Kick-off: six-axis arc welding robot with its own wire feeder, wire spool and torch, on a pedestal

Our dealers fit out fabricators who weld frames, trailers and farm machinery in MIG/MAG. These shops need one robot that reaches across a two-metre workpiece and arrives as a complete welding set. We expect to build 800 a year. The price class is middle: cost counts, but a robot that loses its accuracy costs us the dealer.

What it must do:
- Carry 6 kg at the tool flange, with the load's centre up to 60 mm ahead of the flange and 100 mm to its side.
- Reach 2,006 mm from the base's turning axis to the wrist centre.
- Turn through at least 300° at the base.
- Move its three main axes at 170°/s or more, and its wrist axes at 370°/s or more.
- Repeat within ±0.1 mm.
- Weld at 350 A, 60 % duty, with 1.2 mm wire fed evenly at up to 18 m/min from a standard 15 kg spool.
- Stop mechanically at the end of the base's turn if control fails at full speed and load, with no damage to main castings.
- Stop when the torch hits something.

What it must fit:
- Tool flange to ISO 9409-1-40-4-M6.
- Base held by four M16 screws on a 300 mm square, as on our dealers' tracks and gantries.
- Pedestal foot within 600 × 600 mm.
- Whole machine, with pedestal and full spool, under 450 kg.
- Existing control cabinet, three-phase 200 V, plugged in at the base.

It works two shifts among spatter, fume and grinding dust. Dealers' fitters must be able to re-grease it and reset its axes on site.

We have milling, turning, gear cutting, sheet metal, welding and painting in house. Foundries, forges, moulders, spring makers, electronics assemblers and drive makers supply the rest.

The designer's answer:

**Two metres of arm, and what the shoulder can hold**

The reach comes first. With the shoulder axis 185 mm ahead of the turning axis, a 760 mm lower arm, and a forearm 1,050 mm long that lies 150 mm above the elbow axis, I get 185 + 760 + √(1,050² + 150²) = 2,006 mm.

The worst static case is the arm stretched out level. My mass budget is 40 kg of lower arm at 0.35 m from the shoulder, 33 kg of elbow at 0.86 m, 10 kg of feeder and mounts at 0.70 m, 13 kg of forearm at 1.46 m, 2 kg of wrist at 1.87 m and the 6 kg load at 1.98 m. That makes about 820 N m before cables. A balancer would relieve the motor, but it adds a spring or gas cylinder and two pivots beside the shoulder. An 1,800 W motor of 8.6 N m through 120:1 at 85 % gives 877 N m, so I leave the balancer out for now. The margin is thin, and it governs everything beyond the shoulder.

The other axes are easier:
- **Base turn:** the same motor through 119:1 gives 870 N m rated and 2,450 N m peak. The stretched arm's inertia is about 130 kg m², so the peak accelerates it at 19 rad/s².
- **Elbow:** 4.8 N m × 120 × 0.85 = 490 N m, against about 210 N m at rest.
- **Wrist:** the load's centre lies up to 189 mm from the bend axis, √(160² + 100²), so 6 kg asks 11 N m of roll and bend, and 6 N m of twist. The drives give 35, 18 and 11 N m.

The three main joints get cycloidal reducers with their own main bearings. One such reducer carries each joint, so the lower arm can stand on one side only. A forked arm would need a second bearing and a second cheek at each end. The elbow housing sits on the inner side of the arm and brings the forearm back to the robot's centre plane.

**Where the wire is pushed from**

A feeder on the turret, beside the spool, would keep 5.4 kg off the arm. But it would push wire through 1.8 m of arm plus the wrist's slack, some 2.4 m. On the elbow it pushes through a 1.65 m torch cable and costs the shoulder about 37 N m. I take the elbow, with a bought four-roll unit rated 22 m/min. The 15 kg spool stays on the turret, where the shoulder doesn't lift it.

Next is whether the torch cable runs through the wrist or outside it. The pack holds three 25 mm² cores, gas hose, liner and sensor pair, and I allow it a 32 mm opening. A hollow reducer with a 36 mm bore weighs 4.4 kg. Two of those in the wrist would add about 150 N m at the shoulder, which I don't have. So the cable goes outside, over the forearm, and slides through a ring, which a spring wire carries at the end of a rod. Size 17 cup sets then suffice for bend and twist. Each core carries about 90 A, as 350 A at 60 % heats like 271 A.

The two wrist motors lie across the fork, each with a toothed belt under a side cover. Motors behind the elbow would need two nested shafts, with their bearings, through the roll reducer and the neck. The two flat motors weigh 1.8 kg and cost about 28 N m at the shoulder. The fork stays 140 mm wide over its covers.

**Castings and their joints**

Arm, elbow, neck, fork and wrist body are A356-T6; iron with the same walls would weigh 2.7 times as much. Base, turntable and turret are cast iron, because the shoulder doesn't carry them and iron is stiffer. All are sand-cast. At 800 a year, patterns and cores suit these large hollow shapes better than dies. The process asks for 1.5° of draft from the parting, stock on each machined face, and ways out for the cores. The lower arm is a closed box behind its cable channel, for stiffness in twist. Three 40 mm windows in the channel's floor carry its core.

Steel screws on aluminium need care. An M10 tightened to 45 kN puts over 400 MPa under a bare head. A hardened washer 25 mm across brings that to 114 MPa. Fourteen such screws on a 210 mm circle hold 14 × 45 kN × 0.15 × 0.105 m = 9,900 N m by friction, against the shoulder's 2,600 N m peak.

Shafts, hubs and gears are turned, and the gears hobbed and induction hardened. Flat covers and cable brackets are laser-cut sheet. Motors, reducers, mitre gears, bearings, seals, feeder and torch are bought.

The pedestal is a welded square column between two plates. Hard braking with the arm upright gives 2,600 N m plus 2.4 kN at 0.81 m, so I design for 5 kN m. With anchors 440 mm apart, the worst direction is the diagonal: 5 kN m / 0.622 m = 8 kN on one anchor.

**Stopping a runaway turn**

A dog under the turret meets a sleeved pin in the base at 170.7° either way. The motor's peak puts 13 kN on the pin about 50 mm above its seat, or 660 N m. A 28 mm pin of S355, which yields at 345 MPa in that thickness, stays straight up to about 740 N m. In a runaway the arm brings ½ × 130 × 3.4² = 750 J. A hard pin would pass that blow to the castings, so I leave it soft. It bends at about 1,650 N m. The dog's lower edge then bears 44 mm above the seat, which limits the force to 37 kN. That energy alone bends the pin by 26°; the motor's push, not counted here, bends it further. A bent pin is renewed with the turret lifted off.

**Wires through turning joints**

Inside the robot, one bundle crosses the base joint. It lies as a flat coil on a sheet in the base and rises through a tube on the axis. The 900 mm between its ties share the turn, 189° a metre. It then loops past the shoulder, at first in a conduit, runs up the arm's covered channel and enters the elbow's box. The wrist has its own harness, plugged in there, which passes through the hollow roll reducer. The bundle's open stretches are sleeved against spatter. A laminate disc and insulating bushes under the torch, and an acetal plate and bushes under the feeder, keep welding current out of the bearings.

**Building and servicing it**

The turret is built on its turntable with motor and reducer, then lowered into the base and bolted from below. The harness is drawn in while the base is still open underneath. Lower arm, elbow, roll drive and neck follow. The wrist is built into its fork on the bench and bolted on as a unit. Pedestal, feeder, spool and torch come last.

Each reducer's grease room has plugged ports. Each axis has reamed holes on both sides of its joint for a setting gauge. A new encoder battery plugs in before the old one comes out.

**Against the brief**

- Payload: met at rest at the elbow and the three wrist axes, within their rated torque. At the shoulder it isn't shown: only about 6 % is in hand at full stretch, and cables take much of that. Arm and cables have to be weighed and the sum redone, then tested; above 877 N m the shoulder needs a stronger motor or the balancer.
- Reach: met, 2,006 mm.
- Base turn: met, 340°.
- Speeds: met, 195 to 200°/s on the main axes and 420 to 620°/s in the wrist. 4,200 rpm through 120:1 allows 210°/s, and 6,000 rpm allows 450°/s through the 80:1 of roll and bend, and 720°/s through the 50:1 of twist.
- Repeatability: to be tested.
- Welding current: cores sized; temperature to be tested. The torch is rated 350 A, but its maker has to state the duty.
- Wire feed: the unit's rating covers 18 m/min; evenness to be tested.
- Runaway stop: not met. The 750 J leave out the motor's rotor and any push that the motor still gives. At its 13 kN peak, that push alone takes the bending from 26° to 750 / (1,650 − 13 × 44) = 0.70 rad, or 40°, but the pin meets the edge of its well at about 30°. Before release, the pin and its well must be sized again for push and rotor together and pass their test; a stronger pin would load the castings harder. The model still has the 28 mm pin and its well as first sized.
- Torch collision: met; the torch's shock sensor opens the stop circuit.
- Tool flange: met in bolt circle, thread, pilot diameter and pin; the depths of pilot and thread are to be checked against the standard.
- Base pattern: met, four M16 screws on a 300 mm square.
- Pedestal foot: met, 520 mm square.
- Control cabinet: open; it plugs into two sockets on the base, and all six motors are for 200 V, but the existing cabinet's plugs, amplifier currents and encoder protocol must be asked of the buyer.
- Spatter, fume and dust: to be tested.
- Two shifts: the life of reducers, bearings and belts is to be worked out from a duty cycle.
- Mass: met, 387 kg estimated.
- Site service: met, with grease ports and gauge holes. One port and the gauge hole of the bend axis lie under the fork's covers, which have to come off.
- Cost: not costed; drives and castings need quotes at 800 a year.

Three weak spots in the cables stay open. At the ends of the base's turn the bundle bends to an estimated 33 mm radius, where 39 mm is usual; the coil must be laid wider, or the turn cut toward the 300° asked. With roll and twist both at their ends, the torch cable winds round the wrist and bends to about 15 mm, where 35 mm is usual, so programs must keep out of that corner, and the controller needs a joint limit on the two axes that bars it. The wrist harness twists 180° over 496 mm, or 363° a metre, where its encoder cables bear 350°. It needs at least 515 mm between its ties, or a roll of no more than ±173°, and goes first on the flex test. With the torch on, programs must also keep it clear of the fork and the pedestal.

design.py (build123d, millimetres) builds the pieces and their assembly, and ends with product, the parts list, where each made piece names the folder of its shop programs. Its other words: bodies: what moves as one, the first standing still; joins: how the copies of a body hold; joints: a tree, each at 0 in the pose drawn; holds_by: the pair that keeps a setting, or hand, or load; stops: copies that meet at the end of a range; couples: gears, screws, belts and cables; springs: their two ends; cables: drawn only; order: each copy with the way it comes from, and how far; show: about six seconds of the product at work; stands: false if it is held, hung or bolted down; mounted: what a wall, door or bench holds; slack: loose by nature, but captive; flexes: a piece that bends as the hinge; yearly: how many are made in a year; spec: the ratings, loads, sizes and flows of such a product; drives: what moves each axis; tools: tool points with their payload; harnesses: wires and cables with their ends, holds and runs, cut to length. Part 1 of 6:

FILE: design.py
"""Six-axis arc welding robot of 6 kg payload and 2,006 mm reach, with wire feeder, spool and torch, on its pedestal.

Each link has its own frame, with x forward, y to the robot's left and z up while the lower arm is upright and the forearm level.
"""
import math
from collections import defaultdict

from build123d import *


# Axes
SHOULDER_X, SHOULDER_Z = 185, 514
ARM_L, ELBOW_Z, FOREARM_L, WRIST_L = 760, 150, 1050, 100
POSE = {"J1": -11, "J2": 4, "J3": 30, "J4": 0, "J5": 56, "J6": -35}
LIMITS = {"J1": (-170, 170), "J2": (-100, 155), "J3": (-160, 85), "J4": (-180, 180), "J5": (-140, 140), "J6": (-360, 360)}

# Shop sizes
DRAFT = 1.5
LEAD_IN = 0.5
PLAY, WIDE_PLAY = 0.04, 0.2  # a pilot is this much under its bore; the wide play is for large ones that a dowel helps
PRESS, LIGHT_PRESS = 0.02, 0.008  # interference of a bearing's seat, and of a miniature bearing's
CLOSE_PLAY = 0.006  # H6/h5: each pilot that centres a strain wave set, and a bearing ring that slides. Cups sit within 0.016 of their splines, wave generators within 0.009
GLUE_PLAY = 0.02  # for retaining compound
DIAMOND_PLAY = {4: 0.02, 6: 0.04, 8: 0.08, 10: 0.08}  # a diamond pin's head is this much under its hole; its narrow lands let the pitch vary by over twice as much each way
PITCH = {3: 0.5, 4: 0.7, 5: 0.8, 6: 1, 8: 1.25, 10: 1.5, 12: 1.75, 16: 2}
TAP_DRILL = {3: 2.5, 4: 3.3, 5: 4.2, 6: 5, 8: 6.8, 10: 8.5, 12: 10.2, 16: 14}
CLEARANCE = {3: 3.4, 4: 4.5, 5: 5.5, 6: 6.6, 8: 9, 10: 11, 12: 13.5, 16: 18}
CAP_HEAD = {3: (5.5, 2.5), 4: (7, 3), 5: (8.5, 4), 6: (10, 5), 8: (13, 6), 10: (16, 8), 12: (18, 10), 16: (24, 14)}  # ISO 4762: head, key
CORD, GROOVE_W, GROOVE_DEPTH = 2, 2.7, 1.55  # O-rings between flat faces, squeezed 22%
DRILL_POINT, JIG_POINT = 140, 118  # carbide drills, and the drill press's twist drills
BACKLASH = 0.05  # in modules, off each tooth
KEYS = {22: (6, 2.5), 11: (4, 1.5), 8: (2, 0.8)}  # DIN 6885 by shaft: width, height above the shaft
WASHERS = {10: (25, 4), 8: (21, 4), 6: (18, 1.6), 4: (9, 0.8)}  # diameter and thickness by screw, under heads that bear on aluminium or plastic: M10 and M8 as DIN 7349, the others as ISO 10673
FINE_PITCH = 1.5  # of plugs, glands and panel sockets
PLUG_RINGS = {12: (16, 1.5), 6: (10, 1)}  # DIN 7603 copper rings by grease port: outside, thickness
ZERO_PIN, LUG_PIN, FLANGE_PIN = 4, 8, 2  # pins of the gauges that set each axis to zero


def circle_of(diameter, count, start=0, without=()):
    """The places of a bolt circle."""
    angles = [start + k * 360 / count for k in range(count)]
    return [(diameter / 2 * math.cos(math.radians(a)), diameter / 2 * math.sin(math.radians(a))) for a in angles if a % 360 not in without]


def grid(us, vs):
    return [(u, v) for u in us for v in vs]


CENTRE = [(0, 0)]
ZERO_HOLES = grid((-9, 9), (0,))

# Servo motors: square, length of stator, brake and encoder, encoder diameter, pilot diameter and height, bolt circle, screw, shaft diameter and length
SERVOS = {
    "Main motor": (130, 128, 47, 47, 86, 110, 5, 145, 8, 22, 30),
    "Elbow motor": (130, 92, 44, 20, 120, 110, 5, 145, 8, 22, 30),
    "Roll motor": (60, 58, 28, 22, 40, 50, 3, 70, 4, 11, 25),
    "Wrist motor": (60, 42, 22, 16, 40, 50, 2.5, 70, 4, 8, 13),
}
MAIN_PILOT, SMALL_PILOT = 110, 50
MAIN_MOTOR_HOLES, SMALL_MOTOR_HOLES = circle_of(145, 4, 45), circle_of(70, 4, 45)
MAIN_MOTOR_SEAT, SOCKET_L = 172, 28
POWER_SOCKET, ENCODER_SOCKET = [(-15, -13), (12, -13, 10), (12, 13, 10), (-15, 13)], [(-13, -10), (9, -10, 8), (9, 10, 8), (-13, 10)]
ELBOW_BRAKE_D = 100

# Pedestal
PEDESTAL_H = 300
PEDESTAL_TOP, PEDESTAL_PLATE, PEDESTAL_TOP_T = 350, 25, 23  # the plate is faced after welding
PEDESTAL_FOOT, PEDESTAL_FOOT_T = 520, 20
COLUMN_W, COLUMN_WALL, COLUMN_L = 250, 8, PEDESTAL_H - PEDESTAL_TOP_T - PEDESTAL_FOOT_T
GUSSET_W, GUSSET_H, GUSSET_T = 115, 110, 10
ANCHOR_HOLES, ANCHOR_D = grid((-220, 220), (-220, 220)), 22

# Base
BASE_W, BASE_R, BASE_H, BASE_WALL = 350, 161, 158, 15
BASE_ROWS = [(-3, 170.5, 56), (30, 169, 62), (55, 166, 92), (85, 163, 126), (120, 160.5, 148), (BASE_H + 3, 159, 157)]  # z, half width and corner radius: it flares from a round top to a square sole
FOOT_FROM, FOOT_H, FOOT_RELIEF_R, SOLE_RELIEF = 80, 32, 32, 4
FOOT_HOLES, FOOT_SEAT_Z = grid((-150, 150), (-150, 150)), 24
FOOT_DOWELS = [(110, 155), (-110, -155)]
DATUM_X = 177  # the front feet are faced
DECK_UNDER, DECK_TOP, DRAIN_HOLES = 58, 80, circle_of(244, 4, 45)
BOX_REAR, BOX_HALF, BOX_TOP = -305, 98, 138
LID_X, LID_L, LID_W = -256, 92, 184
LID_HOLES = grid((-39, 39), (-85, 85))
PANEL_Z, PANEL_W, PANEL_H, PANEL_T, EARTH_HOLE, LUG_T = 71, 186, 126, 4, [(0, 20)], 0.8
PANEL_HOLES = grid((-86, 86), (-46, 46)) + grid((0,), (-56, 56))
FLOOR_D, FLOOR_T, FLOOR_Z, FLOOR_HOLES = 320, 2, 7, circle_of(306, 4, 45)  # the harness's coil glides on this sheet
TURN_STOP_R, BUFFER_H = 186, 22
# The dog meets the sleeve at 170.7 degrees. The soft steel pin stays straight under the motor's peak torque (660 of 765 N m). In an overrun it bends in its well
# at 1,650 N m, which holds the force to 37 kN, and takes the 750 J of full speed, reach and load in 26 degrees: J1 stands at 177. A bent pin is renewed.
DOG_W, DOG_FOOT, DOG_T, DOG_KEY, DOG_X, DOG_HOLES, DOG_GRIP = 22, 80, 35, 20, (175, 198), grid((184,), (-28, 28)), 11.5  # its foot is let into the rim, at 115 MPa
STOP_PIN_D, STOP_PIN_SEAT, STOP_SLEEVE_D, STOP_SLEEVE_GRIP = 28, 45, 38, 0.5  # the seat's edge bears 290 MPa in compression
STOP_WELL, STOP_WELL_Z, STOP_BOSS_REAR, STOP_BOSS_HALF = (32, 76), 103, -216, 56
EARTH_BAR, EARTH_BAR_Z, EARTH_BAR_HOLES, EARTH_WAYS, EARTH_PITCH = (88, 9, 9), 88, grid((-39, 39), (0,)), 10, 6.5  # on the back of the stop's boss
EARTH_TERMINAL = (-260, -95, 40)  # for the cell's own earth lead

# J1
TURN_CARRIER_HOLES, TURN_DOWELS = circle_of(142, 9, 20), circle_of(142, 3, without=(0,))
TURN_CASE_HOLES = circle_of(230, 12, without=(180,))
TURN_PILOT, TURN_FLANGE_D, TURN_FLANGE_Z, TURN_FLANGE_T, TURN_REDUCER_L = 199, 250, 122, 20, 62
TURN_SPIGOT, TURN_CASE_RING, TURN_CARRIER_RING = 96, 205, 105
TURN_MODULE, TURN_PINION_Z, TURN_GEAR_Z, TURN_STAGE = 1.5, 32, 104, 36.75
TURN_MOTOR_X = -TURN_MODULE * (TURN_PINION_Z + TURN_GEAR_Z) / 2
TABLE_D, TABLE_UNDER, TABLE_TOP = 364, 163, 182
TABLE_HOLES = circle_of(336, 12, 15, without=(165, 195))
TURN_TUBE_D, TURN_TUBE_WALL, TURN_TUBE_FLANGE_T, TURN_TUBE_TOP, TURN_TUBE_HOLES = 55, 3, 5, 188, circle_of(68, 3, 60)
LINER_L, LINER_BORE = 67, 45
TURN_INLET, TURN_WELL_Y = (7, -161, 66.5), -38  # grease goes in through the deck and rises through the reducer
TURN_OUTLET, TURN_OUTLET_L, RIM_NOTCH = (0, 179, 172.5), 97, 26  # air and spent grease leave by the turntable's edge, in a notch of the rim
TURN_ZERO_Y, BASE_ZERO, RIM_ZERO = 40, (150, 146), (190, 191)  # x and z of the gauge holes

# Turret: rows of z, x from, x to, y from, y to, and the corner radii rear right, front right, front left, rear left
RIM_R, RIM_UNDER, RIM_TOP = 198, 162, 192
RIM_ROW = (-RIM_R, RIM_R, -RIM_R, RIM_R, *[RIM_R - 2] * 4)
TURRET_ROWS = [(RIM_UNDER - 2, *RIM_ROW), (RIM_TOP, *RIM_ROW), (206, -197, 198, -189, 193, 180, 180, 188, 186), (218, -192, 199, -160, 180, 130, 130, 172, 162),
               (232, -188, 201, -116, 171, 66, 70, 158, 136), (248, -186, 207, -90, 164, 32, 32, 146, 112), (265, -186, 215, -83, 154, 23, 20, 135, 92),
               (283, -186, 226, -82, 139, 22, 16, 126, 73), (305, -186, 238, -82, 135, 22, 16, 122, 66), (380, -186, 270, -82, 135, 22, 16, 122, 66),
               (450, -186, 303, -82, 135, 22, 16, 122, 66), (505, -186, 318, -82, 135, 22, 16, 122, 66)]
TURRET_ROOM = [(150, -174, 124, -108, 108, 45, 60, 90, 45), (207, -174, 138, -108, 109, 48, 60, 100, 55), (240, -174, 186, -76, 148, 10, 20, 136, 114), (256, -174, 196, -71, 143, 8, 12, 130, 96),
               (285, -174, 212, -71, 123, 8, 8, 110, 56), (358, -174, 245, -71, 123, 8, 8, 110, 54), (374, -174, 243, -66, 116, 8, 8, 104, 50)]
SILL_Z, SCOOP_R, CHEEK_REAR = 388, 100, 52
HATCH_X, HATCH_Y, HATCH_Z, HATCH_L, HATCH_W = -98, 12, 410, 168, 180
HATCH_HOLES = grid((-60, 0, 60), (-84, 84))
SIDE_BOX = [(-54, 188, 12), (160, 188, 20), (200, 222, 16), (200, 284, 16), (104, 344, 30), (-26, 344, 30), (-54, 300, 20)]
SIDE_BOX_ROOM = [(-36, 212, 12), (150, 212, 20), (176, 234, 12), (176, 276, 12), (98, 325, 12), (-16, 325, 12), (-36, 294, 12)]
SIDE_BOX_Y = -240
SIDE_COVER = [(-47, 196, 8), (157, 196, 14), (192, 226, 10), (192, 280, 10), (102, 337, 23), (-22, 337, 23), (-47, 298, 13)]
SIDE_COVER_HOLES = [(-40, 204), (60, 203), (152, 204), (185, 250), (162, 292), (44, 331), (-18, 329)]
LOOP_X, LOOP_Y, LOOP_BORE, LOOP_D, LOOP_TIE_H = 96, -210, 36, 46, 24  # a corrugated conduit, size NW 36, guards the harness from the box up to the shoulder's hub
LOOP_END = ((112, -224, 430), (0.2, -0.05, 1))  # its mouth and the way out of it
SHOULDER_STOP = (194, -150, 250)
FRONT_PAD, FRONT_PAD_SIZE = (243, -7, 290), (72, 40, 14)
DRUM_HOLES = circle_of(216, 1, 0) + circle_of(216, 1, 270)  # blind and plugged
POST_Y, POST_HOLES = 141, grid((-62, -22), (302, 346))
GLAND_AT, GLAND_M, GLAND_BORE, GLAND_H = (24, 84, 389), 32, 12.5, 22  # way out for the shoulder motor's leads
CLIP_HOLE = (196, 118, 376)

# J2 and J3: y of motor face, screw seats, carrier face and arm face; drum, flange, bolt circle and pilot diameters; case and carrier screws; module; O-ring; y and bore of the grease inlet
SHOULDER = dict(motor=20, seats=-2, carrier=-26, arm=-96, drum=280, flange=230, circle=210, pilot=186, case_m=10, carrier_m=12, module=1.25, ring=190, inlet=-15, passage=9)
ELBOW = dict(motor=41, seats=19, carrier=-3, arm=-59, drum=200, flange=172, circle=156, pilot=138, case_m=8, carrier_m=10, module=1, ring=140, inlet=6.5, passage=7)
SHOULDER.update(holes=circle_of(SHOULDER["circle"], 16, 0, without=(45, 135)), dowels=circle_of(SHOULDER["circle"], 4, 45)[:2], heads=-126, sunk=26)
ELBOW.update(holes=circle_of(ELBOW["circle"], 12, 0, without=(210, 330)), dowels=circle_of(ELBOW["circle"], 3, 210)[:2], heads=-101, sunk=46)
CARRIER_HOLES, CARRIER_SPIGOT, CARRIER_RING = circle_of(84, 8, 22.5), 120, 55
CARRIER_DOWELS, DOWEL_SUNK = circle_of(100, 2, 90), 11
SHOULDER_ZERO_R, DRUM_ZERO_Y, HUB_ZERO_Y, ELBOW_ZERO = 135, -83, -106, (39, -65.5, -103)
INPUT_Z, CRANK_Z, PINS = 18, 54, 40
CASE_FLANGE_T, CASE_PILOT_L, CRANK_GEAR_W, CASE_SEAT_L = 20, 8, 8, 25
INPUT_SEAL, INPUT_TRACK = (35, 52, 7), (24, 38)  # its lip runs on a hardened, plunge-ground length of the input gear's hub

# Lower arm: rows as for the turret
ARM_PARTING, ARM_COVER_Y = -105, -192
ARM_ROWS = [(-72, -50, 50, -126, -99, 8, 8, 4, 4), (-20, -70, 70, -146, -99, 8, 8, 4, 4), (40, -77, 77, -176, -99, 8, 8, 4, 4), (100, -76, 76, -193, -99, 8, 8, 4, 4),
            (160, -73, 73, -196, -97, 8, 8, 6, 6), (300, -70, 70, -196, -89, 8, 8, 13, 13), (480, -69, 69, -196, -80, 8, 8, 19, 19), (600, -69, 69, -196, -68, 8, 8, 20, 20),
            (660, -72, 72, -183, -63, 8, 8, 20, 20), (720, -69, 69, -146, -63, 8, 8, 20, 20), (770, -60, 60, -120, -63, 6, 6, 20, 20), (802, -46, 46, -111, -63, 4, 4, 20, 20)]
CHANNEL_ROWS = [(-60, -36, 36, -230, -131, 6, 6, 6, 6), (0, -54, 54, -230, -131, 6, 6, 6, 6), (95, -57, 57, -230, -131, 6, 6, 6, 6), (170, -53, 53, -230, -154, 6, 6, 6, 6),
                (590, -53, 53, -230, -154, 6, 6, 6, 6), (685, -53, 53, -230, -111, 6, 6, 6, 6), (740, -50, 50, -230, -111, 6, 6, 6, 6), (790, -34, 34, -230, -111, 6, 6, 6, 6)]
# Behind the cable channel the arm is a closed box from hub to hub; its core is carried through three windows in the channel's floor
ARM_ROOM = [(145, -50, 50, -140, -109, 8, 8, 8, 8), (185, -55, 55, -146, -105, 8, 8, 8, 8), (300, -55, 55, -146, -99, 8, 8, 8, 8), (480, -54, 54, -146, -90, 8, 8, 10, 10),
            (585, -53, 53, -146, -80, 8, 8, 12, 12), (625, -50, 50, -130, -77, 8, 8, 12, 12)]
CORE_WINDOWS, CORE_WINDOW_D = (200, 390, 570), 40
CLIP_BOSSES, CLIP_BOSS_HOLES, ARM_FRONT_HOLES = [(-88.5, 245), (-66.5, 585)], grid((-14, 14), (0,)), [(-88, 562), (-103, 467)]  # y and z
SHOULDER_HUB_R, SHOULDER_HUB_Y, ELBOW_HUB_R, ELBOW_HUB_Y = 137, -130, 98, -113
ARM_COVER_Z, ARM_COVER_HALF = (190, 590), 66
ARM_COVER_HOLES = grid((-59.5, 59.5), (202, 390, 578))
ELBOW_STOP = (74, -122, 567)
STRIKE_PAD_Z = 275
ARM_EARTH_Y, ARM_EARTHS = -152.4, grid((30,), (300, 340, 480))  # on the channel's floor: from the base, to the arm's cover and to the elbow's

# Elbow housing
BARREL_R, BARREL_REAR, BARREL_FRONT = 96, 72, 167
BARREL_HOLES = circle_of(168, 6)
ELBOW_CHEEK = [(-101, -101, 100), (101, -101, 100), (101, 20, 120), (118, 106, 14), (-20, 106, 40), (-72, 122, 13), (-101, 60, 60)]  # drum, web and ear in one
ELBOW_CHEEK_Y, ELBOW_CHEEK_EDGES, ELBOW_BLEND, ELBOW_DECK_Y = 86, (5, 8), 22, 54
ELBOW_BOX = [(20, 136, 20), (140, 128, 20), (164, 150, 24), (164, 291, 22), (56, 278, 30), (20, 240, 30)]
ELBOW_BOX_ROOM = [(36, 151, 12), (134, 145, 10), (148, 158, 10), (148, 267, 14), (62, 256, 14), (36, 228, 14)]
ELBOW_BOX_Y = -192
DECK_X, DECK_Z, DECK_TILT = 120, 280, 7
ELBOW_DECK = [(BARREL_REAR + 6, ELBOW_Z), (BARREL_FRONT - 3, ELBOW_Z), (BARREL_FRONT - 3, DECK_Z + 11, 22), (BARREL_REAR + 6, DECK_Z + 0.5, 14)]
ELBOW_COVER = [(25, 141, 16), (138, 133, 16), (159, 152, 20), (159, 284, 18), (58, 272, 26), (25, 238, 26)]
ELBOW_COVER_HOLES = [(34, 149), (138, 140), (148, 272), (62, 263), (31, 222)]
ELBOW_LOOP_X, ELBOW_LOOP_Y = 66, -150
DECK_HOLES, FOOT_CLAMP_HOLES = grid((-26, 24), (-50, 40)), grid((19,), (2, 18))
EAR_HOLE, SENSOR_SOCKET, FEEDER_SOCKET = (56, 85, 86), (159, -120, 246), (-14, -104)
BARREL_FLOOR_Z, BARREL_TIE_AT, EAR_CLIP_AT, EAR_CLIP_D, EAR_CLIP_REACH = 112, (32, 0, 104), (-44, 56, 107), 9, 13  # they hold the leads of J3 and J4
STRIKER_Z, STRIKER_GRIP, STRIKER_T, STRIKER_HOLES = 122, 28, 25, grid((108, 132), (0,))
STRIKER = [(97, STRIKER_Z - STRIKER_GRIP, 3), (160, STRIKER_Z - STRIKER_GRIP, 20), (181, 82, 4), (219, 79, 4), (219, 94, 4)]  # its nose meets the buffer at 85.5 degrees

# Hollow strain wave unit of J4, size 32. Its bearing carries 580 N m of tilt; the loaded forearm asks 120 at rest and 310 in fast moves
STRAIN_WAVE_HOLLOW_OD = 147  # flange diameter
STRAIN_WAVE_HOLLOW_FT = 11  # flange thickness
STRAIN_WAVE_HOLLOW_PCD = 132  # flange bolt circle
STRAIN_WAVE_HOLLOW_N = 12  # flange screws
STRAIN_WAVE_HOLLOW_HOLE = 5.5  # flange screw holes
STRAIN_WAVE_HOLLOW_BODY = 115  # body diameter below and above the flange, h7 below
STRAIN_WAVE_HOLLOW_DEPTH = 32.5  # body below the seat
STRAIN_WAVE_HOLLOW_OUTZ = 25  # output face above the seat
STRAIN_WAVE_HOLLOW_L = 65.5  # length of the hollow shaft, which is the length over all
STRAIN_WAVE_HOLLOW_BORE = 36  # free bore for cables
STRAIN_WAVE_HOLLOW_SHAFT = 44  # shaft diameter at the output
STRAIN_WAVE_HOLLOW_OUTD = 97  # output face diameter, h7
STRAIN_WAVE_HOLLOW_OPCD = 72  # output bolt circle
STRAIN_WAVE_HOLLOW_ON = 12  # output threads
STRAIN_WAVE_HOLLOW_OM = 5  # output thread
STRAIN_WAVE_HOLLOW_IND = 54  # input end diameter, h7
STRAIN_WAVE_HOLLOW_IPCD = 45  # input bolt circle
STRAIN_WAVE_HOLLOW_IM = 4  # input threads, six, for a pulley or rotor

# J4, along x from the elbow axis
ROLL_SEAM_X, ROLL_SEAT_X, NECK_X, FORK_X = 222, 229, 295, 615
ROLL_OUT_X = ROLL_SEAT_X + STRAIN_WAVE_HOLLOW_OUTZ
ROLL_FLOOR_X, RING_REAR_X, ROLL_NOSE_D = BARREL_FRONT + 9, ROLL_SEAM_X + 1, STRAIN_WAVE_HOLLOW_OD + 2
ROLL_ZERO_ANGLE, ROLL_ZERO_R, CASE_ZERO_X, RING_ZERO_X = 32, 88.5, 214, 231
ROLL_PORT_X, ROLL_PORT_Y, ROLL_PORTS = 184, 87, grid((-30, 30), (0,))
ROLL_MODULE, ROLL_PINION_Z, ROLL_GEAR_Z, ROLL_RATIO = 1, 40, 64, 50
ROLL_MOTOR_Z = ROLL_MODULE * (ROLL_PINION_Z + ROLL_GEAR_Z) / 2
ROLL_FLANGE_HOLES, ROLL_OUT_HOLES, ROLL_INPUT_HOLES = circle_of(STRAIN_WAVE_HOLLOW_PCD, STRAIN_WAVE_HOLLOW_N), circle_of(STRAIN_WAVE_HOLLOW_OPCD, STRAIN_WAVE_HOLLOW_ON), circle_of(STRAIN_WAVE_HOLLOW_IPCD, 6)
ROLL_TUBE_D, ROLL_TUBE_HOLES, ROLL_SEAL, ROLL_INPUT_L, RING_WEB = 25, circle_of(36, 3), (25, 35, 7), 39.5, 10
# The unit's output stands only 1 mm proud, too little for a pilot. Two ground pins in its threads lead the ring on, centre it and clock it, over the whole web
ROLL_PIN_D, ROLL_PIN_L, ROLL_PIN_SHANK = 8, 14, 6
ROLL_PINS, ROLL_SCREWS = circle_of(STRAIN_WAVE_HOLLOW_OPCD, 2), circle_of(STRAIN_WAVE_HOLLOW_OPCD, STRAIN_WAVE_HOLLOW_ON, without=(0, 180))
RING_R, NECK_FLANGE_R, NECK_FLANGE_T, NECK_R, NECK_END_R, NECK_WALL, NECK_BLEND = 90, 85, 11, 66, 63, 6, 14
NECK_HOLES, NECK_PILOT, NECK_DOWEL = circle_of(150, 6), 118, circle_of(150, 1, 270)
FORK_HOLES, FORK_PILOT, FORK_DOWEL = circle_of(108, 8, 22.5), 88, circle_of(108, 1, 270)

# Fork, along x from the wrist centre: rows of x, z from, z to, y from, y to and corner radii
FORK_REAR = FORK_X - FOREARM_L
FORK_HALF, COVER_H, COVER_WALL, SLOT_HALF = 53, 17, 3.2, 42
FORK_ROWS = [(-378, -44, 44, -44, 44, 40, 40, 40, 40), (-345, -47, 47, -47, 47, 34, 34, 34, 34), (-305, -53, 53, -51, 51, 24, 24, 24, 24), (-230, -57, 57, -51, 51, 24, 24, 24, 24),
             (-165, -60, 60, -51, 51, 24, 24, 24, 24), (-120, -50, 50, -51, 51, 22, 22, 22, 22), (-70, -34, 34, -51, 51, 16, 16, 16, 16)]
NOSE_R, CHEEK_HALF, CHEEK_X = 42, 48, -318
COVER_HOLES = [(35.5, 0), *grid((-308, -221), (-41, 41)), *grid((-100,), (-38, 38)), *grid((-45,), (-36.5, 36.5))]
CREASE_INSET, CREASE_H, PULLEY_ROOM = 10.5, 2.5, (32, 14.2)
SLOT_RAMP = [(-190, 78, 0), (-66, 0, 14), (-190, -78, 0), (60, -78, 0), (60, 78, 0)]
BAY_X, BAY_L, BAY_H = -221, 154, 63
BELT_PITCH, PULLEY_Z, BELT_W, BELT_Y = 3, 24, 6, 61.5
PULLEY_R, PULLEY_W, BELT_LAND = PULLEY_Z * BELT_PITCH / (2 * math.pi), 9, 0.38
BEND_MOTOR_X, TWIST_MOTOR_X = -177, -264  # belts of 426 and 600
PULLEYS = grid((0, BEND_MOTOR_X, TWIST_MOTOR_X), (0,))
MOTOR_PLATE_L, MOTOR_PLATE_H, MOTOR_PLATE_T = 62, 81, 3
MOTOR_PLATE_HOLES = grid((-12, 12), (-35.5, 35.5))

# J5 and J6: strain wave cup sets of size 17
SPLINE_D, SPLINE_W, CUP_D, CUP_L, CUP_BOSS_D, CUP_BOSS_T, WAVE_L = 60, 6.5, 43, 21.4, 27.2, 3.6, 11.1
SPLINE_HOLES, CUP_HOLES = circle_of(54, 12), circle_of(19, 6, 30)
BEND_SEAT_Y, TWIST_SEAT_X = -38.5, 58.5
BEND_BEARING, SUPPORT_BEARING, SHAFT_BEARING, TIP_BEARING, FLANGE_BEARING = (50, 65, 7), (40, 52, 7), (8, 16, 5), (4, 9, 4), (30, 55, 10)
SHAFT_SEAT_R, SUPPORT_BALL = (SHAFT_BEARING[1] - LIGHT_PRESS) / 2, 3
RELIEF_D, RELIEF = 59, 0.8  # the fork's ledge touches only the outer ring
CUP_BORE, PILOT_IN, PILOT_OUT, PILOT_FLANGE_D, PILOT_FLANGE_T = 11, 6, 3, 44, 4
PILOT_HOLES, PILOT_DOWELS, PILOT_HEADS_Y = circle_of(36, 8, 22.5, without=(22.5, 337.5)), circle_of(36, 2, 90), 7.2
CAP_FLANGE_T, CAP_T, CAP_BEARING_Z, CAP_SEAL_Z, CAP_PORT = 4.5, 7, 1, 8.2, [(18.5, 0)]
BEND_SEAL, CROSS_SEAL, WAVE_SPRING, WAVE_PLUG_W = (8, 15, 3), (10, 17, 3), (12, 15.8, 1.2), 6.2
BEND_TRACK, CROSS_TRACK = (52, 56.5), (49.6, 55)  # hardened, plunge-ground lengths under those seals
CROSS_BEARING_Y, SHIM_T, HUB_SHIM_D = 49.5, 0.5, FLANGE_BEARING[0] - 0.5
HUB_R, HUB_HALF, WRIST_R, WRIST_END = 40, 24.5, 40, 74
CARRIER_D, CARRIER_FLANGE_D, CARRIER_SEAT_Y = 44, 62, 49
CROSS_CARRIER_HOLES, SLEEVE_HOLES = circle_of(53, 4, 45), circle_of(35, 3, 90)
SLEEVE_D, SLEEVE_FLANGE_D, SLEEVE_SEAT_X, SLEEVE_END = 24, 41, 39, 45.5
ROLLER_X, HUB_PILOT_L, FLANGE_SEAL, CLAMP_GAP = 81.5, 1.5, (50, 58, 4), 0.2  # the gap lets the screws clamp the roller bearing's outer ring
COLLAR_R, FLAT_R, SHAFT_START, SHAFT_END, WAVE_SCREW, MITRE_SCREW = 5.2, 3.5, 8.5, 66, 8.8, 14.7
KEY_L, MITRE_KEY, WAVE_KEY, PULLEY_KEY = 8, 13.3, 39.5, 61.2  # a key drives each hub, at 49 MPa under the 0.94 N m peak; the set screws only hold the hubs lengthwise
WRIST_RING_HOLES, RETAINER_PILOTS = circle_of(72, 8, 22.5), (SPLINE_D - CLOSE_PLAY, FLANGE_BEARING[1] - LIGHT_PRESS - CLOSE_PLAY)
MITRE_Z, MITRE_MODULE, MITRE_BACK, MITRE_ROOM = 20, 1, 18, 23.5
TOOL_HOLES, TOOL_PIN, TOOL_PILOT = circle_of(40, 4, 45), circle_of(40, 1, 90), 25  # ISO 9409-1-40-4-M6
BEND_ZERO = [(0, -34.5)]
WRIST_PORTS = [Plane((0, 0, 38)), *(Plane((x, 27, 27), x_dir=(1, 0, 0), z_dir=(0, 1, 1)) for x in (51, 66))]

# Dowels, grease ports and bracket screws
TURN_SEAL = (TURN_TUBE_D, 72, 8)
TABLE_DOWEL, TABLE_STANDS = circle_of(336, 1, 270), [(52, 0), (96, -38)]
ARM_GREASE = {SHOULDER_HUB_Y + 1: grid((0,), (-78, 78)), ELBOW_HUB_Y + 3: grid((0,), (ARM_L - 55, ARM_L + 55))}  # an outlet and a drain for each reducer, on the side away from its inlet
BARREL_DOWELS = circle_of(168, 2, 30)
FORK_GRIP, COVER_GRIP = 18, 13

BASE_TIE_R, BASE_TIE_ANGLE, ROLL_BRACKET_HOLES, BRIDGE_HOLES = 103, 155, grid((-10, 10), (-27,)), circle_of(80, 2)

# Sheet
SHEET_T, BEND_R, BRIDGE_T, TONGUE_X = 3, 3, 2, 11
BRACKET_W, BRACKET_FOOT, BRACKET_LEG, BRACKET_HOLES = 36, 15, 44, grid((0,), (-10, 10))
STAND_W, STAND_LEG, STAND_TIES, TIE_H = 40, 134, [(118, 0), (72, 0)], 28
COVER_BRACKET_LEG, COVER_TIE_H = 34, 21
SIDE_BRACKET, ARM_BRACKETS, ELBOW_BRACKET = (LOOP_X + 43, 272), [(-38, 236), (-38, 544)], (ELBOW_LOOP_X + 35, 170)
GAS_PORT = [(30, 285)]
COVER_EARTHS = {"Turret cover": (10, 236), "Arm cover": ARM_EARTHS[1], "Elbow cover": (62, 222)}
SOCKET_W, PANEL_SOCKETS = 36, {"Power socket": (-40, 103), "Signal socket": (40, 83)}  # rectangular connectors, sizes 16 B and 10 B: place, and span of the screws
BOARD_Y, BOARD_L, BOARD_W, BOARD_T, BOARD_HOLES, SPACER_L = 36, 56, 72, 1.6, grid((-23, 23), (-31, 31)), 12
BATTERY_Y, BATTERY_HOLES = -42, grid((0,), (-24, 24))

# Feeder and hanger, in the frame of the feeder's seat
SHELF_T, SHELF_FRONT, SHELF_REAR, SHELF_RIGHT, SHELF_LEFT, SHELF_FLANGE = 4, 94, -346, -72, 104, 26
SHELF_TAB_Y, SHELF_TAB_REAR = 58, 30
FEEDER_HOLES, INSULATOR_T = grid((-110, -290), (-45, 45)), 8
FEEDER_BUSH, TORCH_BUSH = (8, 12, 3.8, 28, 4), (6, 9, 13, 18, 3)  # insulating bushes: screw, hole, length, collar diameter and height
FEEDER_WASHER = (8.4, 24, 2)
WIRE_Y, WIRE_Z, WIRE_D = -15, 141, 1.2
CUFF_X, BOOT_X, FEEDER_FRONT, FEEDER_REAR, INLET_X = 170, 78, -92, -340, -436
FEEDER_FOOT_Z, FEEDER_PLATE_Y = SHELF_T + INSULATOR_T, 16
FEED_X, FEED_ROLL_X, FEED_ROLL_D, FEED_ROLL_W, FEED_AXLE_D = -242, 36, 36, 14, 10  # two pairs of rolls about this middle
LEVER_PIVOT, LEVER_W, LEVER_TOP, PRESSURE_KNOB_X, WIRE_GUIDE_H = (9, 36), 26, 46, 88, 14  # from that middle and from the wire
FEED_MOTOR_AT, FEED_MOTOR_TILT, WORM_WHEEL_AT, WORM_CASE_Y = (-28, 60, 184), 11, (-158, 112), 98
GAS_VALVE_AT, FEEDER_TERMINAL = (-176, 36, 34), (-122, 56, 54)
VALVE_HALF_L, VALVE_HALF_W, GAS_IN_L, GAS_OUT_L = 14, 12, 22, 88
BOOT_R, GAS_TAIL_X = 24, -36  # the torch cable's gas tail leaves under its boot
ROD_D, ROD_FOOT, ROD_SLOPE, ROD_L, ROD_GRIP = 12, (40, 10, 15), 34, 530, 36  # it passes to the left of the torch cable
FOOT_CLAMP, FOOT_CLAMP_H, FOOT_CLAMP_T, FOOT_LEDGE_L, ROD_SCREWS = (10, 82, -6, 26), 45, 12, 19, (9, 25)
# The spring wire yields 43 mm to 36 N in any direction across it, at 1,200 MPa
HANGER_WIRE_D, HANGER_BEND_R, HANGER_NECK, HANGER_ARM_L, HANGER_DROOP, HANGER_SWING, HANGER_PIN_L = 4, 8, 3, 196, 11, 12, 22
HANGER_GRIP, HANGER_SCREWS = 30, (8, 22)  # the wire's length in the rod, and its set screws from the rod's end
HANGER_FLAT_R, HANGER_FLAT = 1.55, (4, 26)  # the screws bear on a ground flat, so that a side pull can't turn the wire: from its axis, and from the rod's end
LINK_LEAN, LINK_EYE, LINK_HEAD_D, LINK_D, LINK_BORE, LINK_ROOF, LINK_END, HANGER_LINK_L = 4, 6, 16, 23, 17, 22, 68, 118  # lengths run down from the pin
PUSH_CAP_GRIP = 0.06  # its sprung teeth bite the wire
PLUNGER_D, PLUNGER_HEAD_T, PLUNGER_TRAVEL, LINK_BUSH_T = 9, 3, 24, 6
LINK_SPRING = dict(wire=1, outer=15, active_coils=7, free_length=50, fitted_length=LINK_END - LINK_BUSH_T - LINK_ROOF - PLUNGER_HEAD_T)  # 7 N as fitted, 20 N drawn out; the cable weighs 5 N on it
RING_BORE, RING_D, RING_W, RING_BOSS, RING_TURN = 32, 40, 12, 28, -45
TORCH_BOOT_X = 50  # the end of the boot's stiff part, from the wrist's centre; its soft tail bends with the torch cable and counts as that cable's sleeve
RING_EAR, RING_CAP_EAR, RING_HOLES = 6, 3, grid((0,), (-23.5, 23.5))  # the cable ring is split
SHELF_GUIDE, LEAD_CLIP_H, WELDING_LEAD_D = [(-326, 40)], 40, 18

# Spool, in the turret's frame
SPOOL_X, SPOOL_Y, SPOOL_Z, SPOOL_D, SPOOL_W, SPOOL_BORE = -150, 208, 574, 284, 103, 52
POST_T, POST_FRONT, POST_FOOT, POST_FLANGE = 6, 6, 286, 40
POST_TOP = 682
GUIDE_AT, GUIDE_W, GUIDE_H, GUIDE_ROD_D, GUIDE_BEND_R, GUIDE_GAP = (290, 693), 80, 60, 10, 16, 12  # y and z of the hose guide's middle, and its centre line
HUB_GAP, HUB_FLANGE_T, HUB_CORE_D, KNOB_M, DRIVE_PIN = 11, 5, 26, 42, [(44.5, 0)]  # drive pin of an ISO 544 spool
OUTRIGGER_T, OUTRIGGER_R, OUTRIGGER_X, OUTRIGGER_HOLES = 6, 10, -348, [(-190, 664), (-160, 638)]
KNEE_AT, CONDUIT_AT = (312, 746), (370, 851)  # y and z on the outrigger, before its tip is bent
TIP_L, TIP_HALF, TIP_LEAN, INLET_NOSE, INLET_TAIL = 42, 22, 36, 26, 30  # the tip aims the wire inlet at the middle of the coil
HOOD_R, HOOD_H, HOOD_T = 166, 104, 2.4
HOOD_HOLES, HOOD_OUTLET = circle_of(40, 3, 90), (-36, 80, 60)  # the wire's outlet: place, width and depth
AXLE_D, AXLE_ROOT_D, AXLE_ROOT_L, AXLE_L = 20, 49, SPOOL_Y - POST_Y - POST_T - HOOD_T - HUB_GAP, 162

# Torch, in the flange's frame
TORCH_OFFSET, ISOLATOR_T, TORCH_FOOT_T, SENSOR_SEAT_Z = 125, 10, 8, 80
SENSOR_HOLES, TORCH_PIN = grid((148, 170), (0,)), circle_of(40, 1, 270)
TORCH_TURN = 90  # with J6 at zero the torch stands on the right, where its cable's slack hangs, so the cable winds equally both ways
INSULATOR_PIN = circle_of(40, 1, 270 + TORCH_TURN)
TORCH_BRACKET = [(107, -28, 3), (120, -28, 3), (120, 46, 12), (138, 64, 12), (183, 64, 4), (183, 82.5, 3), (128, 82.5, 3), (124, 78, 6), (102, 78, 6), (102, 50, 6), (107, 40, 6)]
TORCH_STRAIGHT, TORCH_BEND_R, TORCH_BEND, TORCH_END, NOZZLE_L = 50, 70, 22, 50, 76


# Sketches and features that the pieces share
FROM_BASE = (Align.CENTER, Align.CENTER, Align.MIN)
SIDES = {"+X": ((0, 1, 0), (1, 0, 0)), "-X": ((0, -1, 0), (-1, 0, 0)), "+Y": ((1, 0, 0), (0, 1, 0)), "-Y": ((1, 0, 0), (0, -1, 0)),
         "+Z": ((1, 0, 0), (0, 0, 1)), "-Z": ((1, 0, 0), (0, 0, -1))}
MACHINED = []  # the machined features of the piece last built, in the order in which they are cut


def facing(side, x=0, y=0, z=0):
    """The plane through a point that looks toward one side."""
    return Plane((x, y, z), x_dir=SIDES[side][0], z_dir=SIDES[side][1])


def outline(corners):
    """A face from corners (u, v) or (u, v, radius)."""
    points, ends = [Vector(c[0], c[1]) for c in corners], []
    for k, corner in enumerate(corners):
        p, radius = points[k], corner[2] if len(corner) > 2 else 0
        back, on = (points[k - 1] - p).normalized(), (points[(k + 1) % len(points)] - p).normalized()
        half = math.acos(max(-1, min(1, back.dot(on)))) / 2
        leg = radius / math.tan(half)
        ends.append((p + back * leg, p + (back + on).normalized() * (radius / math.sin(half) - radius), p + on * leg) if radius else (p, None, p))
    edges = []
    for k, (start, middle, end) in enumerate(ends):
        if middle is not None:
            edges.append(Edge.make_three_point_arc(start, middle, end))
        if (ends[(k + 1) % len(ends)][0] - end).length > 1e-6:
            edges.append(Edge.make_line(end, ends[(k + 1) % len(ends)][0]))
    face = Face(Wire(edges))
    return face if face.normal_at().Z > 0 else -face


def oblong(u0, u1, v0, v1, radius=0):
    return [(u0, v0, radius), (u1, v0, radius), (u1, v1, radius), (u0, v1, radius)]


def centred(length, width, radius=0):
    return oblong(-length / 2, length / 2, -width / 2, width / 2, radius)


def pad(plane, corners, height, back=0, draft=0, mode=Mode.ADD):
    """Extrudes an outline from a plane, and back from it too, with draft."""
    for amount, way in ((height, plane.z_dir), (back, -plane.z_dir)):
        if amount:
            face = plane * outline(corners)
            extrude(face if face.normal_at().dot(way) > 0 else -face, amount, dir=way, taper=draft, mode=mode)


def ring(plane, profile, mode=Mode.ADD):
    """Revolves a profile of (radius, height) about the plane's normal."""
    return revolve(plane * (Plane.XZ * outline(profile)), Axis(plane.origin, plane.z_dir), mode=mode)


def blend(builder, radius):
    """Rounds the inside corners that the last feature has made."""
    corners, made = [], [edge @ 0.5 for edge in builder.edges(Select.NEW)]
    for edge in builder.edges().filter_by(lambda edge: edge.length > 0.5 and any((edge @ 0.5 - middle).length < 0.01 for middle in made)):
        first, *_, second = [face.normal_at(edge @ 0.5) for face in builder.faces() if edge in face.edges()] * 2
        if first.dot(second) < 0.97 and builder.part.is_inside(edge @ 0.5 + (first - second).normalized() * 0.3):
            corners.append(edge)
    fillet(corners, radius)


def even(rows, count):
    """Rows at even steps, on curves that pass through the given ones without overshoot."""
    rates = [[(v - u) / (b[0] - a[0]) for u, v in zip(a, b)] for a, b in zip(rows, rows[1:])]
    slopes = [rates[0], *([2 * p * q / (p + q) if p * q > 0 else 0 for p, q in zip(a, b)] for a, b in zip(rates, rates[1:])), rates[-1]]
    for i in range(count):
        s = rows[0][0] + i * (rows[-1][0] - rows[0][0]) / (count - 1)
        k = max(j for j in range(len(rates)) if rows[j][0] <= s)
        h = rows[k + 1][0] - rows[k][0]
        t = (s - rows[k][0]) / h
        yield [(1 + 2 * t) * (1 - t) ** 2 * a + t * (1 - t) ** 2 * h * p + t * t * (3 - 2 * t) * b + t * t * (t - 1) * h * q
               for a, b, p, q in zip(rows[k], rows[k + 1], slopes[k], slopes[k + 1])]


def limb(rows, side="+Z", parting=0, count=16):
    """A smooth body along z or x through rounded sections, which lean in by the draft from the parting at that y."""
    lean, wires = math.tan(math.radians(DRAFT)), []
    for s, u0, u1, y0, y1, *radii in even(rows, count):
        low, high = lean * (parting - y0), lean * (y1 - parting)
        section = outline([(u0, parting), (u0 + low, y0, radii[0]), (u1 - low, y0, radii[1]), (u1, parting), (u1 - high, y1, radii[2]), (u0 + high, y1, radii[3])])
        plane = Plane.XY.offset(s) if side == "+Z" else Plane((s, 0, 0), x_dir=(0, 0, -1), z_dir=(1, 0, 0))
        wires.append(plane * section.outer_wire())
    return Solid.make_loft(wires)


def cut_round(plane, places, profile):
    tool = Solid.revolve(Plane.XZ * outline(profile), 360, Axis.Z)
    add([plane * Pos(u, v) * tool for u, v in places], mode=Mode.SUBTRACT, clean=False)


def point_of(diameter, angle=DRILL_POINT):
    return diameter / 2 / math.tan(math.radians(angle / 2))


def face_off(plane, spigot=0, reach=1000):
    """Mills away all that stands above the plane within reach, but for a round spigot."""
    MACHINED.append(dict(kind="face", plane=plane, spigot=spigot, reach=reach))
    cut_round(plane, CENTRE, oblong(spigot / 2, reach, 0, 40))


def pocket(plane, length, width, radius, height):
    """Mills a seat with its floor on the plane."""
    MACHINED.append(dict(kind="pocket", plane=plane, length=length, width=width, radius=radius, height=height))
    pad(plane, centred(length, width, radius), height, mode=Mode.SUBTRACT)


def bore(plane, diameter, depth, places=CENTRE, fit=False, sunk=False):
    """Mills a round seat down from the plane. One that fits has a lead-in, unless it is sunk between close walls; then what goes in has it."""
    r, lead_in = diameter / 2, fit and not sunk
    MACHINED.append(dict(kind="bore", plane=plane, d=diameter, depth=depth, places=places, fit=fit, lead_in=lead_in))
    cut_round(plane, places, [(0, -depth), (r, -depth), *([(r, -LEAD_IN), (r + LEAD_IN, 0)] if lead_in else [(r, 0)]), (0, 0)])


def spot_face(plane, diameter, height, places=CENTRE):
    """Mills a round seat with its floor on the plane."""
    bore(plane.offset(height), diameter, height, places)


def back_face(plane, inner, outer, height, inside):
    """Cuts a ring under a ledge, from the plane down, with a disc cutter that goes round inside or outside."""
    MACHINED.append(dict(kind="back", plane=plane, inner=inner, outer=outer, height=height, inside=inside))
    cut_round(plane, CENTRE, oblong(0 if inside else inner / 2, outer / 2, -height, 0))


def back_chamfer(plane, inner, outer):
    """Cuts the lead-in of a seat under a ledge with a dovetail cutter, whose tip runs on the plane."""
    MACHINED.append(dict(kind="dovetail", plane=plane, inner=inner, outer=outer))
    cut_round(plane, CENTRE, [(0, 0), (outer / 2, 0), (inner / 2, (outer - inner) / 2), (0, (outer - inner) / 2)])


def drill(plane, places, diameter, depth, ream=False, angle=DRILL_POINT):
    """Drills to that depth of full diameter; a reamed hole is drilled a little smaller and deeper."""
    MACHINED.append(dict(kind="ream" if ream else "drill", plane=plane, d=diameter, depth=depth, places=places))
    d, deep = (diameter - 0.2, depth + 1) if ream else (diameter, depth)
    cut_round(plane, places, [(0, -deep - point_of(d, angle)), (d / 2, -deep), *([(d / 2, -depth), (diameter / 2, -depth)] if ream else []), (diameter / 2, 0), (0, 0)])


def tap(plane, places, size, depth, fine=False, angle=DRILL_POINT):
    """Taps to that depth, in a hole drilled three pitches deeper."""
    pitch, d = (FINE_PITCH, size - FINE_PITCH) if fine else (PITCH[size], TAP_DRILL[size])
    MACHINED.append(dict(kind="tap", plane=plane, d=size, depth=depth, places=places, pitch=pitch, drill=d))
    deep = depth + 3 * pitch
    cut_round(plane, places, [(0, -deep - point_of(d, angle)), (d / 2, -deep), (d / 2, -depth), (size / 2, -depth), (size / 2, 0), (0, 0)])


def journal(plane, diameter, outer, height, fit=False):
    """Mills a ring-shaped seat with its floor on the plane, and leaves a journal standing in it; one that fits has a lead-in."""
    MACHINED.append(dict(kind="journal", plane=plane, d=diameter, outer=outer, height=height, fit=fit))
    r = diameter / 2
    cut_round(plane, CENTRE, [(r, 0), (outer / 2, 0), (outer / 2, height), *([(r - LEAD_IN, height), (r, height - LEAD_IN)] if fit else [(r, height)])])


def grease_port(plane, size, depth=0, places=CENTRE, height=4):
    """A thread for a plug, with a flat for its sealing ring, and a passage of that depth."""
    spot_face(plane, 19 if size > 6 else 11, height, places)
    tap(plane, places, size, 14 if size > 6 else 7, fine=size > 6)
    if depth:
        drill(plane, places, size - FINE_PITCH if size > 6 else TAP_DRILL[size], depth)


def zero_hole(plane):
    """A reamed hole for the zero gauge, which enters both sides of a joint only when its axis stands at zero."""
    spot_face(plane, 11, 7)
    drill(plane, CENTRE, ZERO_PIN, 6, ream=True)


def zero_seat(plane):
    """The same on a flat with two screws, which hold the gauge."""
    pocket(plane, 32, 12, 5, 6)
    drill(plane, CENTRE, ZERO_PIN, 6, ream=True)
    tap(plane, ZERO_HOLES, 4, 7.5)

def earth_seat(plane, places, size=4, depth=9):
    """A bare flat and a thread for an earth lug."""
    spot_face(plane, 3 * size + 2, 4, places)
    tap(plane, places, size, depth)


def upright(x, y, z):
    """A plane that looks forward, with its own x upward."""
    return Plane((x, y, z), x_dir=(0, 0, 1), z_dir=(1, 0, 0))


def roll_zero(x):
    return Plane(Rot(Z=ROLL_ZERO_ANGLE) * facing("+X", ROLL_ZERO_R, 0, x).location)


DECK = Plane(Pos(DECK_X, 0, DECK_Z) * Rot(Y=-DECK_TILT))  # the feeder's seat on the elbow housing
ROD = Plane(Pos(ROD_FOOT) * Rot(Y=90 - ROD_SLOPE))  # the hanger rod's foot, on that seat
BASE_TIE_SEAT = Plane(Rot(Z=BASE_TIE_ANGLE) * facing("-Z", BASE_TIE_R, 0, DECK_UNDER).location)
EARTH_BAR_SEAT = facing("-X", STOP_BOSS_REAR, 0, EARTH_BAR_Z)
BARREL_TIE_SEAT = Plane(Pos(BARREL_TIE_AT) * Rot(Z=-90))
EAR_CLIP_SEAT = Plane(Pos(EAR_CLIP_AT) * Rot(Y=-DECK_TILT))
DRUM_ZERO = upright(SHOULDER_X + SHOULDER_ZERO_R, DRUM_ZERO_Y, SHOULDER_Z)
ARM_ZEROS = [facing("+Y", *(Vector(ELBOW_ZERO) + (0, 0, ARM_L))), upright(SHOULDER_ZERO_R, HUB_ZERO_Y, 0)]


# Castings: each is a skin less its cores, and is then machined
def casting(skin, *cores):
    solid = skin - cores if cores else skin
    MACHINED.append(dict(kind="cast", skin=skin, cores=cores, solid=solid))
    add(solid)


def between(rear, front):
    """The room between two faces across x that lean in from the parting at y = 0."""
    with BuildPart(mode=Mode.PRIVATE) as room:
        pad(facing("-Y"), oblong(rear, front, -200, 200), 100, 100, DRAFT)
    return room.part


def base_skin():
    with BuildPart() as skin:
        loft([Plane.XY.offset(z) * outline(centred(2 * half, 2 * half, radius)) for z, half, radius in even(BASE_ROWS, 12)])
        pad(facing("+Z", z=-3), oblong(BOX_REAR - 5.5, -100, -BOX_HALF, BOX_HALF, 7), BOX_TOP + 6, draft=DRAFT)  # connector box
        blend(skin, 5)
        for u, v in FOOT_HOLES:
            ring(facing("+Z", u, v), [(0, FOOT_SEAT_Z), (FOOT_RELIEF_R, FOOT_SEAT_Z), (FOOT_RELIEF_R + 14, BASE_H), (0, BASE_H)], Mode.SUBTRACT)
            along, across = sorted((math.copysign(FOOT_FROM, u), DATUM_X + 2.5 if u > 0 else -BASE_W / 2)), sorted((math.copysign(FOOT_FROM, v), math.copysign(BASE_W / 2, v)))
            pad(facing("+Z", z=-3), oblong(*along, *across, 8), FOOT_H + 3, draft=DRAFT)
    return skin.part


def base_core():
    inner = BASE_R - BASE_WALL
    with BuildPart() as core:
        ring(Plane.XY, [(0, -20), (inner, -20), (inner - 2, DECK_UNDER - 3, 8), (0, DECK_UNDER - 3)])  # cable room
        ring(Plane.XY, [(0, DECK_TOP + 3), (92, DECK_TOP + 3), (100, DECK_TOP - 4), (inner - 2, DECK_TOP - 4, 8), (inner, BASE_H + 20), (0, BASE_H + 20)])  # reducer well
        pad(facing("-X", x=-110), oblong(-60, 60, 12, DECK_UNDER - 6, 8), 90)
        pad(facing("-X", x=-204), oblong(-BOX_HALF + 16, BOX_HALF - 16, 9, BOX_TOP - 12, 8), 88)
        pad(facing("-X", x=-166), oblong(-BOX_HALF + 18, BOX_HALF - 18, 9, BOX_TOP - 32, 8), 50)
        pad(facing("+Z", z=DECK_UNDER - 6), oblong(STOP_BOSS_REAR - 2, -150, -STOP_BOSS_HALF, STOP_BOSS_HALF, 10), 90, mode=Mode.SUBTRACT)  # boss of the stop pin
        pad(facing("-X", x=-280, z=PANEL_Z), centred(PANEL_W - 28, PANEL_H - 28, 8), 50)
        pad(facing("+Z", x=LID_X, z=BOX_TOP - 20), centred(LID_L - 28, LID_W - 28, 8), 40)
    return core.part


def make_base():
    with BuildPart() as base:
        casting(base_skin(), base_core())
        under, deck, lid, panel = facing("-Z", z=DECK_UNDER), facing("+Z", z=DECK_TOP), facing("+Z", x=LID_X, z=BOX_TOP), facing("-X", x=BOX_REAR, z=PANEL_Z)
        face_off(facing("-Z"))
        drill(facing("-Z"), FOOT_HOLES, CLEARANCE[16], FOOT_SEAT_Z + 1)
        drill(facing("-Z"), [(u, -v) for u, v in FOOT_DOWELS], 10, 11, ream=True)
        spot_face(under, 170, 4)
        bore(under, TURN_TUBE_D + 2 * GROOVE_W, GROOVE_DEPTH)
        spot_face(BASE_TIE_SEAT, 52, 4, [(6, 0)])
        tap(BASE_TIE_SEAT, BRACKET_HOLES, 4, 9)
        bore(facing("-Z"), FLOOR_D + 2, FLOOR_Z)
        tap(facing("-Z", z=FLOOR_Z), FLOOR_HOLES, 4, 10)
        for u, v in circle_of(FLOOR_D, 4, without=(180,)):  # it stands on its feet alone
            pocket(facing("-Z", u, v, SOLE_RELIEF), *((60, 2 * FOOT_FROM) if u > 1 else (2 * FOOT_FROM, 60)), 9, SOLE_RELIEF)
        drill(under, TURN_CARRIER_HOLES, CLEARANCE[12], DECK_TOP - DECK_UNDER + 4)
        tap(under, TURN_TUBE_HOLES, 5, 10)
        face_off(facing("+Z", z=BASE_H))
        spot_face(deck, 200, 4)
        bore(deck, TURN_SPIGOT, 5, fit=True)
        bore(deck.offset(-5), TURN_TUBE_D, DECK_TOP - DECK_UNDER - 4, fit=True)
        drill(deck, DRAIN_HOLES, 8, DECK_TOP - DECK_UNDER + 4)
        drill(deck, TURN_DOWELS, 10, 20.5 - DOWEL_SUNK, ream=True)
        drill(deck.offset(-5), [(TURN_INLET[0], TURN_WELL_Y)], 10.5, DECK_TOP - 5 - TURN_INLET[2])
        pocket(lid, LID_L + 20, LID_W + 30, 10, 4)
        tap(lid, LID_HOLES, 4, 10)
        well = facing("+Z", x=-TURN_STOP_R, z=STOP_WELL_Z)
        spot_face(facing("+Z", x=-TURN_STOP_R, z=BOX_TOP), STOP_SLEEVE_D + 2, 4)
        pocket(well, *STOP_WELL, 12, BOX_TOP + 4 - STOP_WELL_Z)
        bore(well, STOP_PIN_D, STOP_PIN_SEAT, fit=True, sunk=True)
        drill(well.offset(-STOP_PIN_SEAT), CENTRE, 10.5, 7)  # vent
        spot_face(facing("+Z", z=FOOT_SEAT_Z), 32, FOOT_H - FOOT_SEAT_Z + 1, FOOT_HOLES)
        face_off(panel)
        tap(panel, PANEL_HOLES, 4, 8)
        place, span = PANEL_SOCKETS["Power socket"]
        bore(panel, 10, 2, shifted(socket_holes(span), place, 0))  # room for the tips of that socket's screws
        pocket(EARTH_BAR_SEAT, EARTH_BAR[0] + 12, 24, 9, 3)
        tap(EARTH_BAR_SEAT, EARTH_BAR_HOLES, 4, 13)
        face_off(facing("+X", DATUM_X))
        zero_hole(facing("+X", BASE_ZERO[0], TURN_ZERO_Y, BASE_ZERO[1]))
        grease_port(facing("-Y", *TURN_INLET), 12, TURN_WELL_Y - TURN_INLET[1], height=6)
        earth_seat(facing("-Y", *EARTH_TERMINAL), CENTRE, 6, 15)
    return base.part


def turntable_skin():
    with BuildPart() as skin:
        ring(Plane.XY, [(0, TABLE_TOP + 3), (TABLE_D / 2 + 3.5, TABLE_TOP + 3), (TABLE_D / 2 + 2.5, TABLE_UNDER), (134, TABLE_UNDER, 8), (131, TURN_FLANGE_Z - 3),
                        (TURN_PILOT / 2 - 2, TURN_FLANGE_Z - 3), (TURN_PILOT / 2 - 4, TABLE_TOP - 12, 5), (0, TABLE_TOP - 12)])
        pad(facing("+Z", z=TABLE_TOP + 3), oblong(-TABLE_D, DOG_X[0] + 3, -TABLE_D, TURN_OUTLET[1] + 3.5), 0, 70, DRAFT, Mode.INTERSECT)
    return skin.part
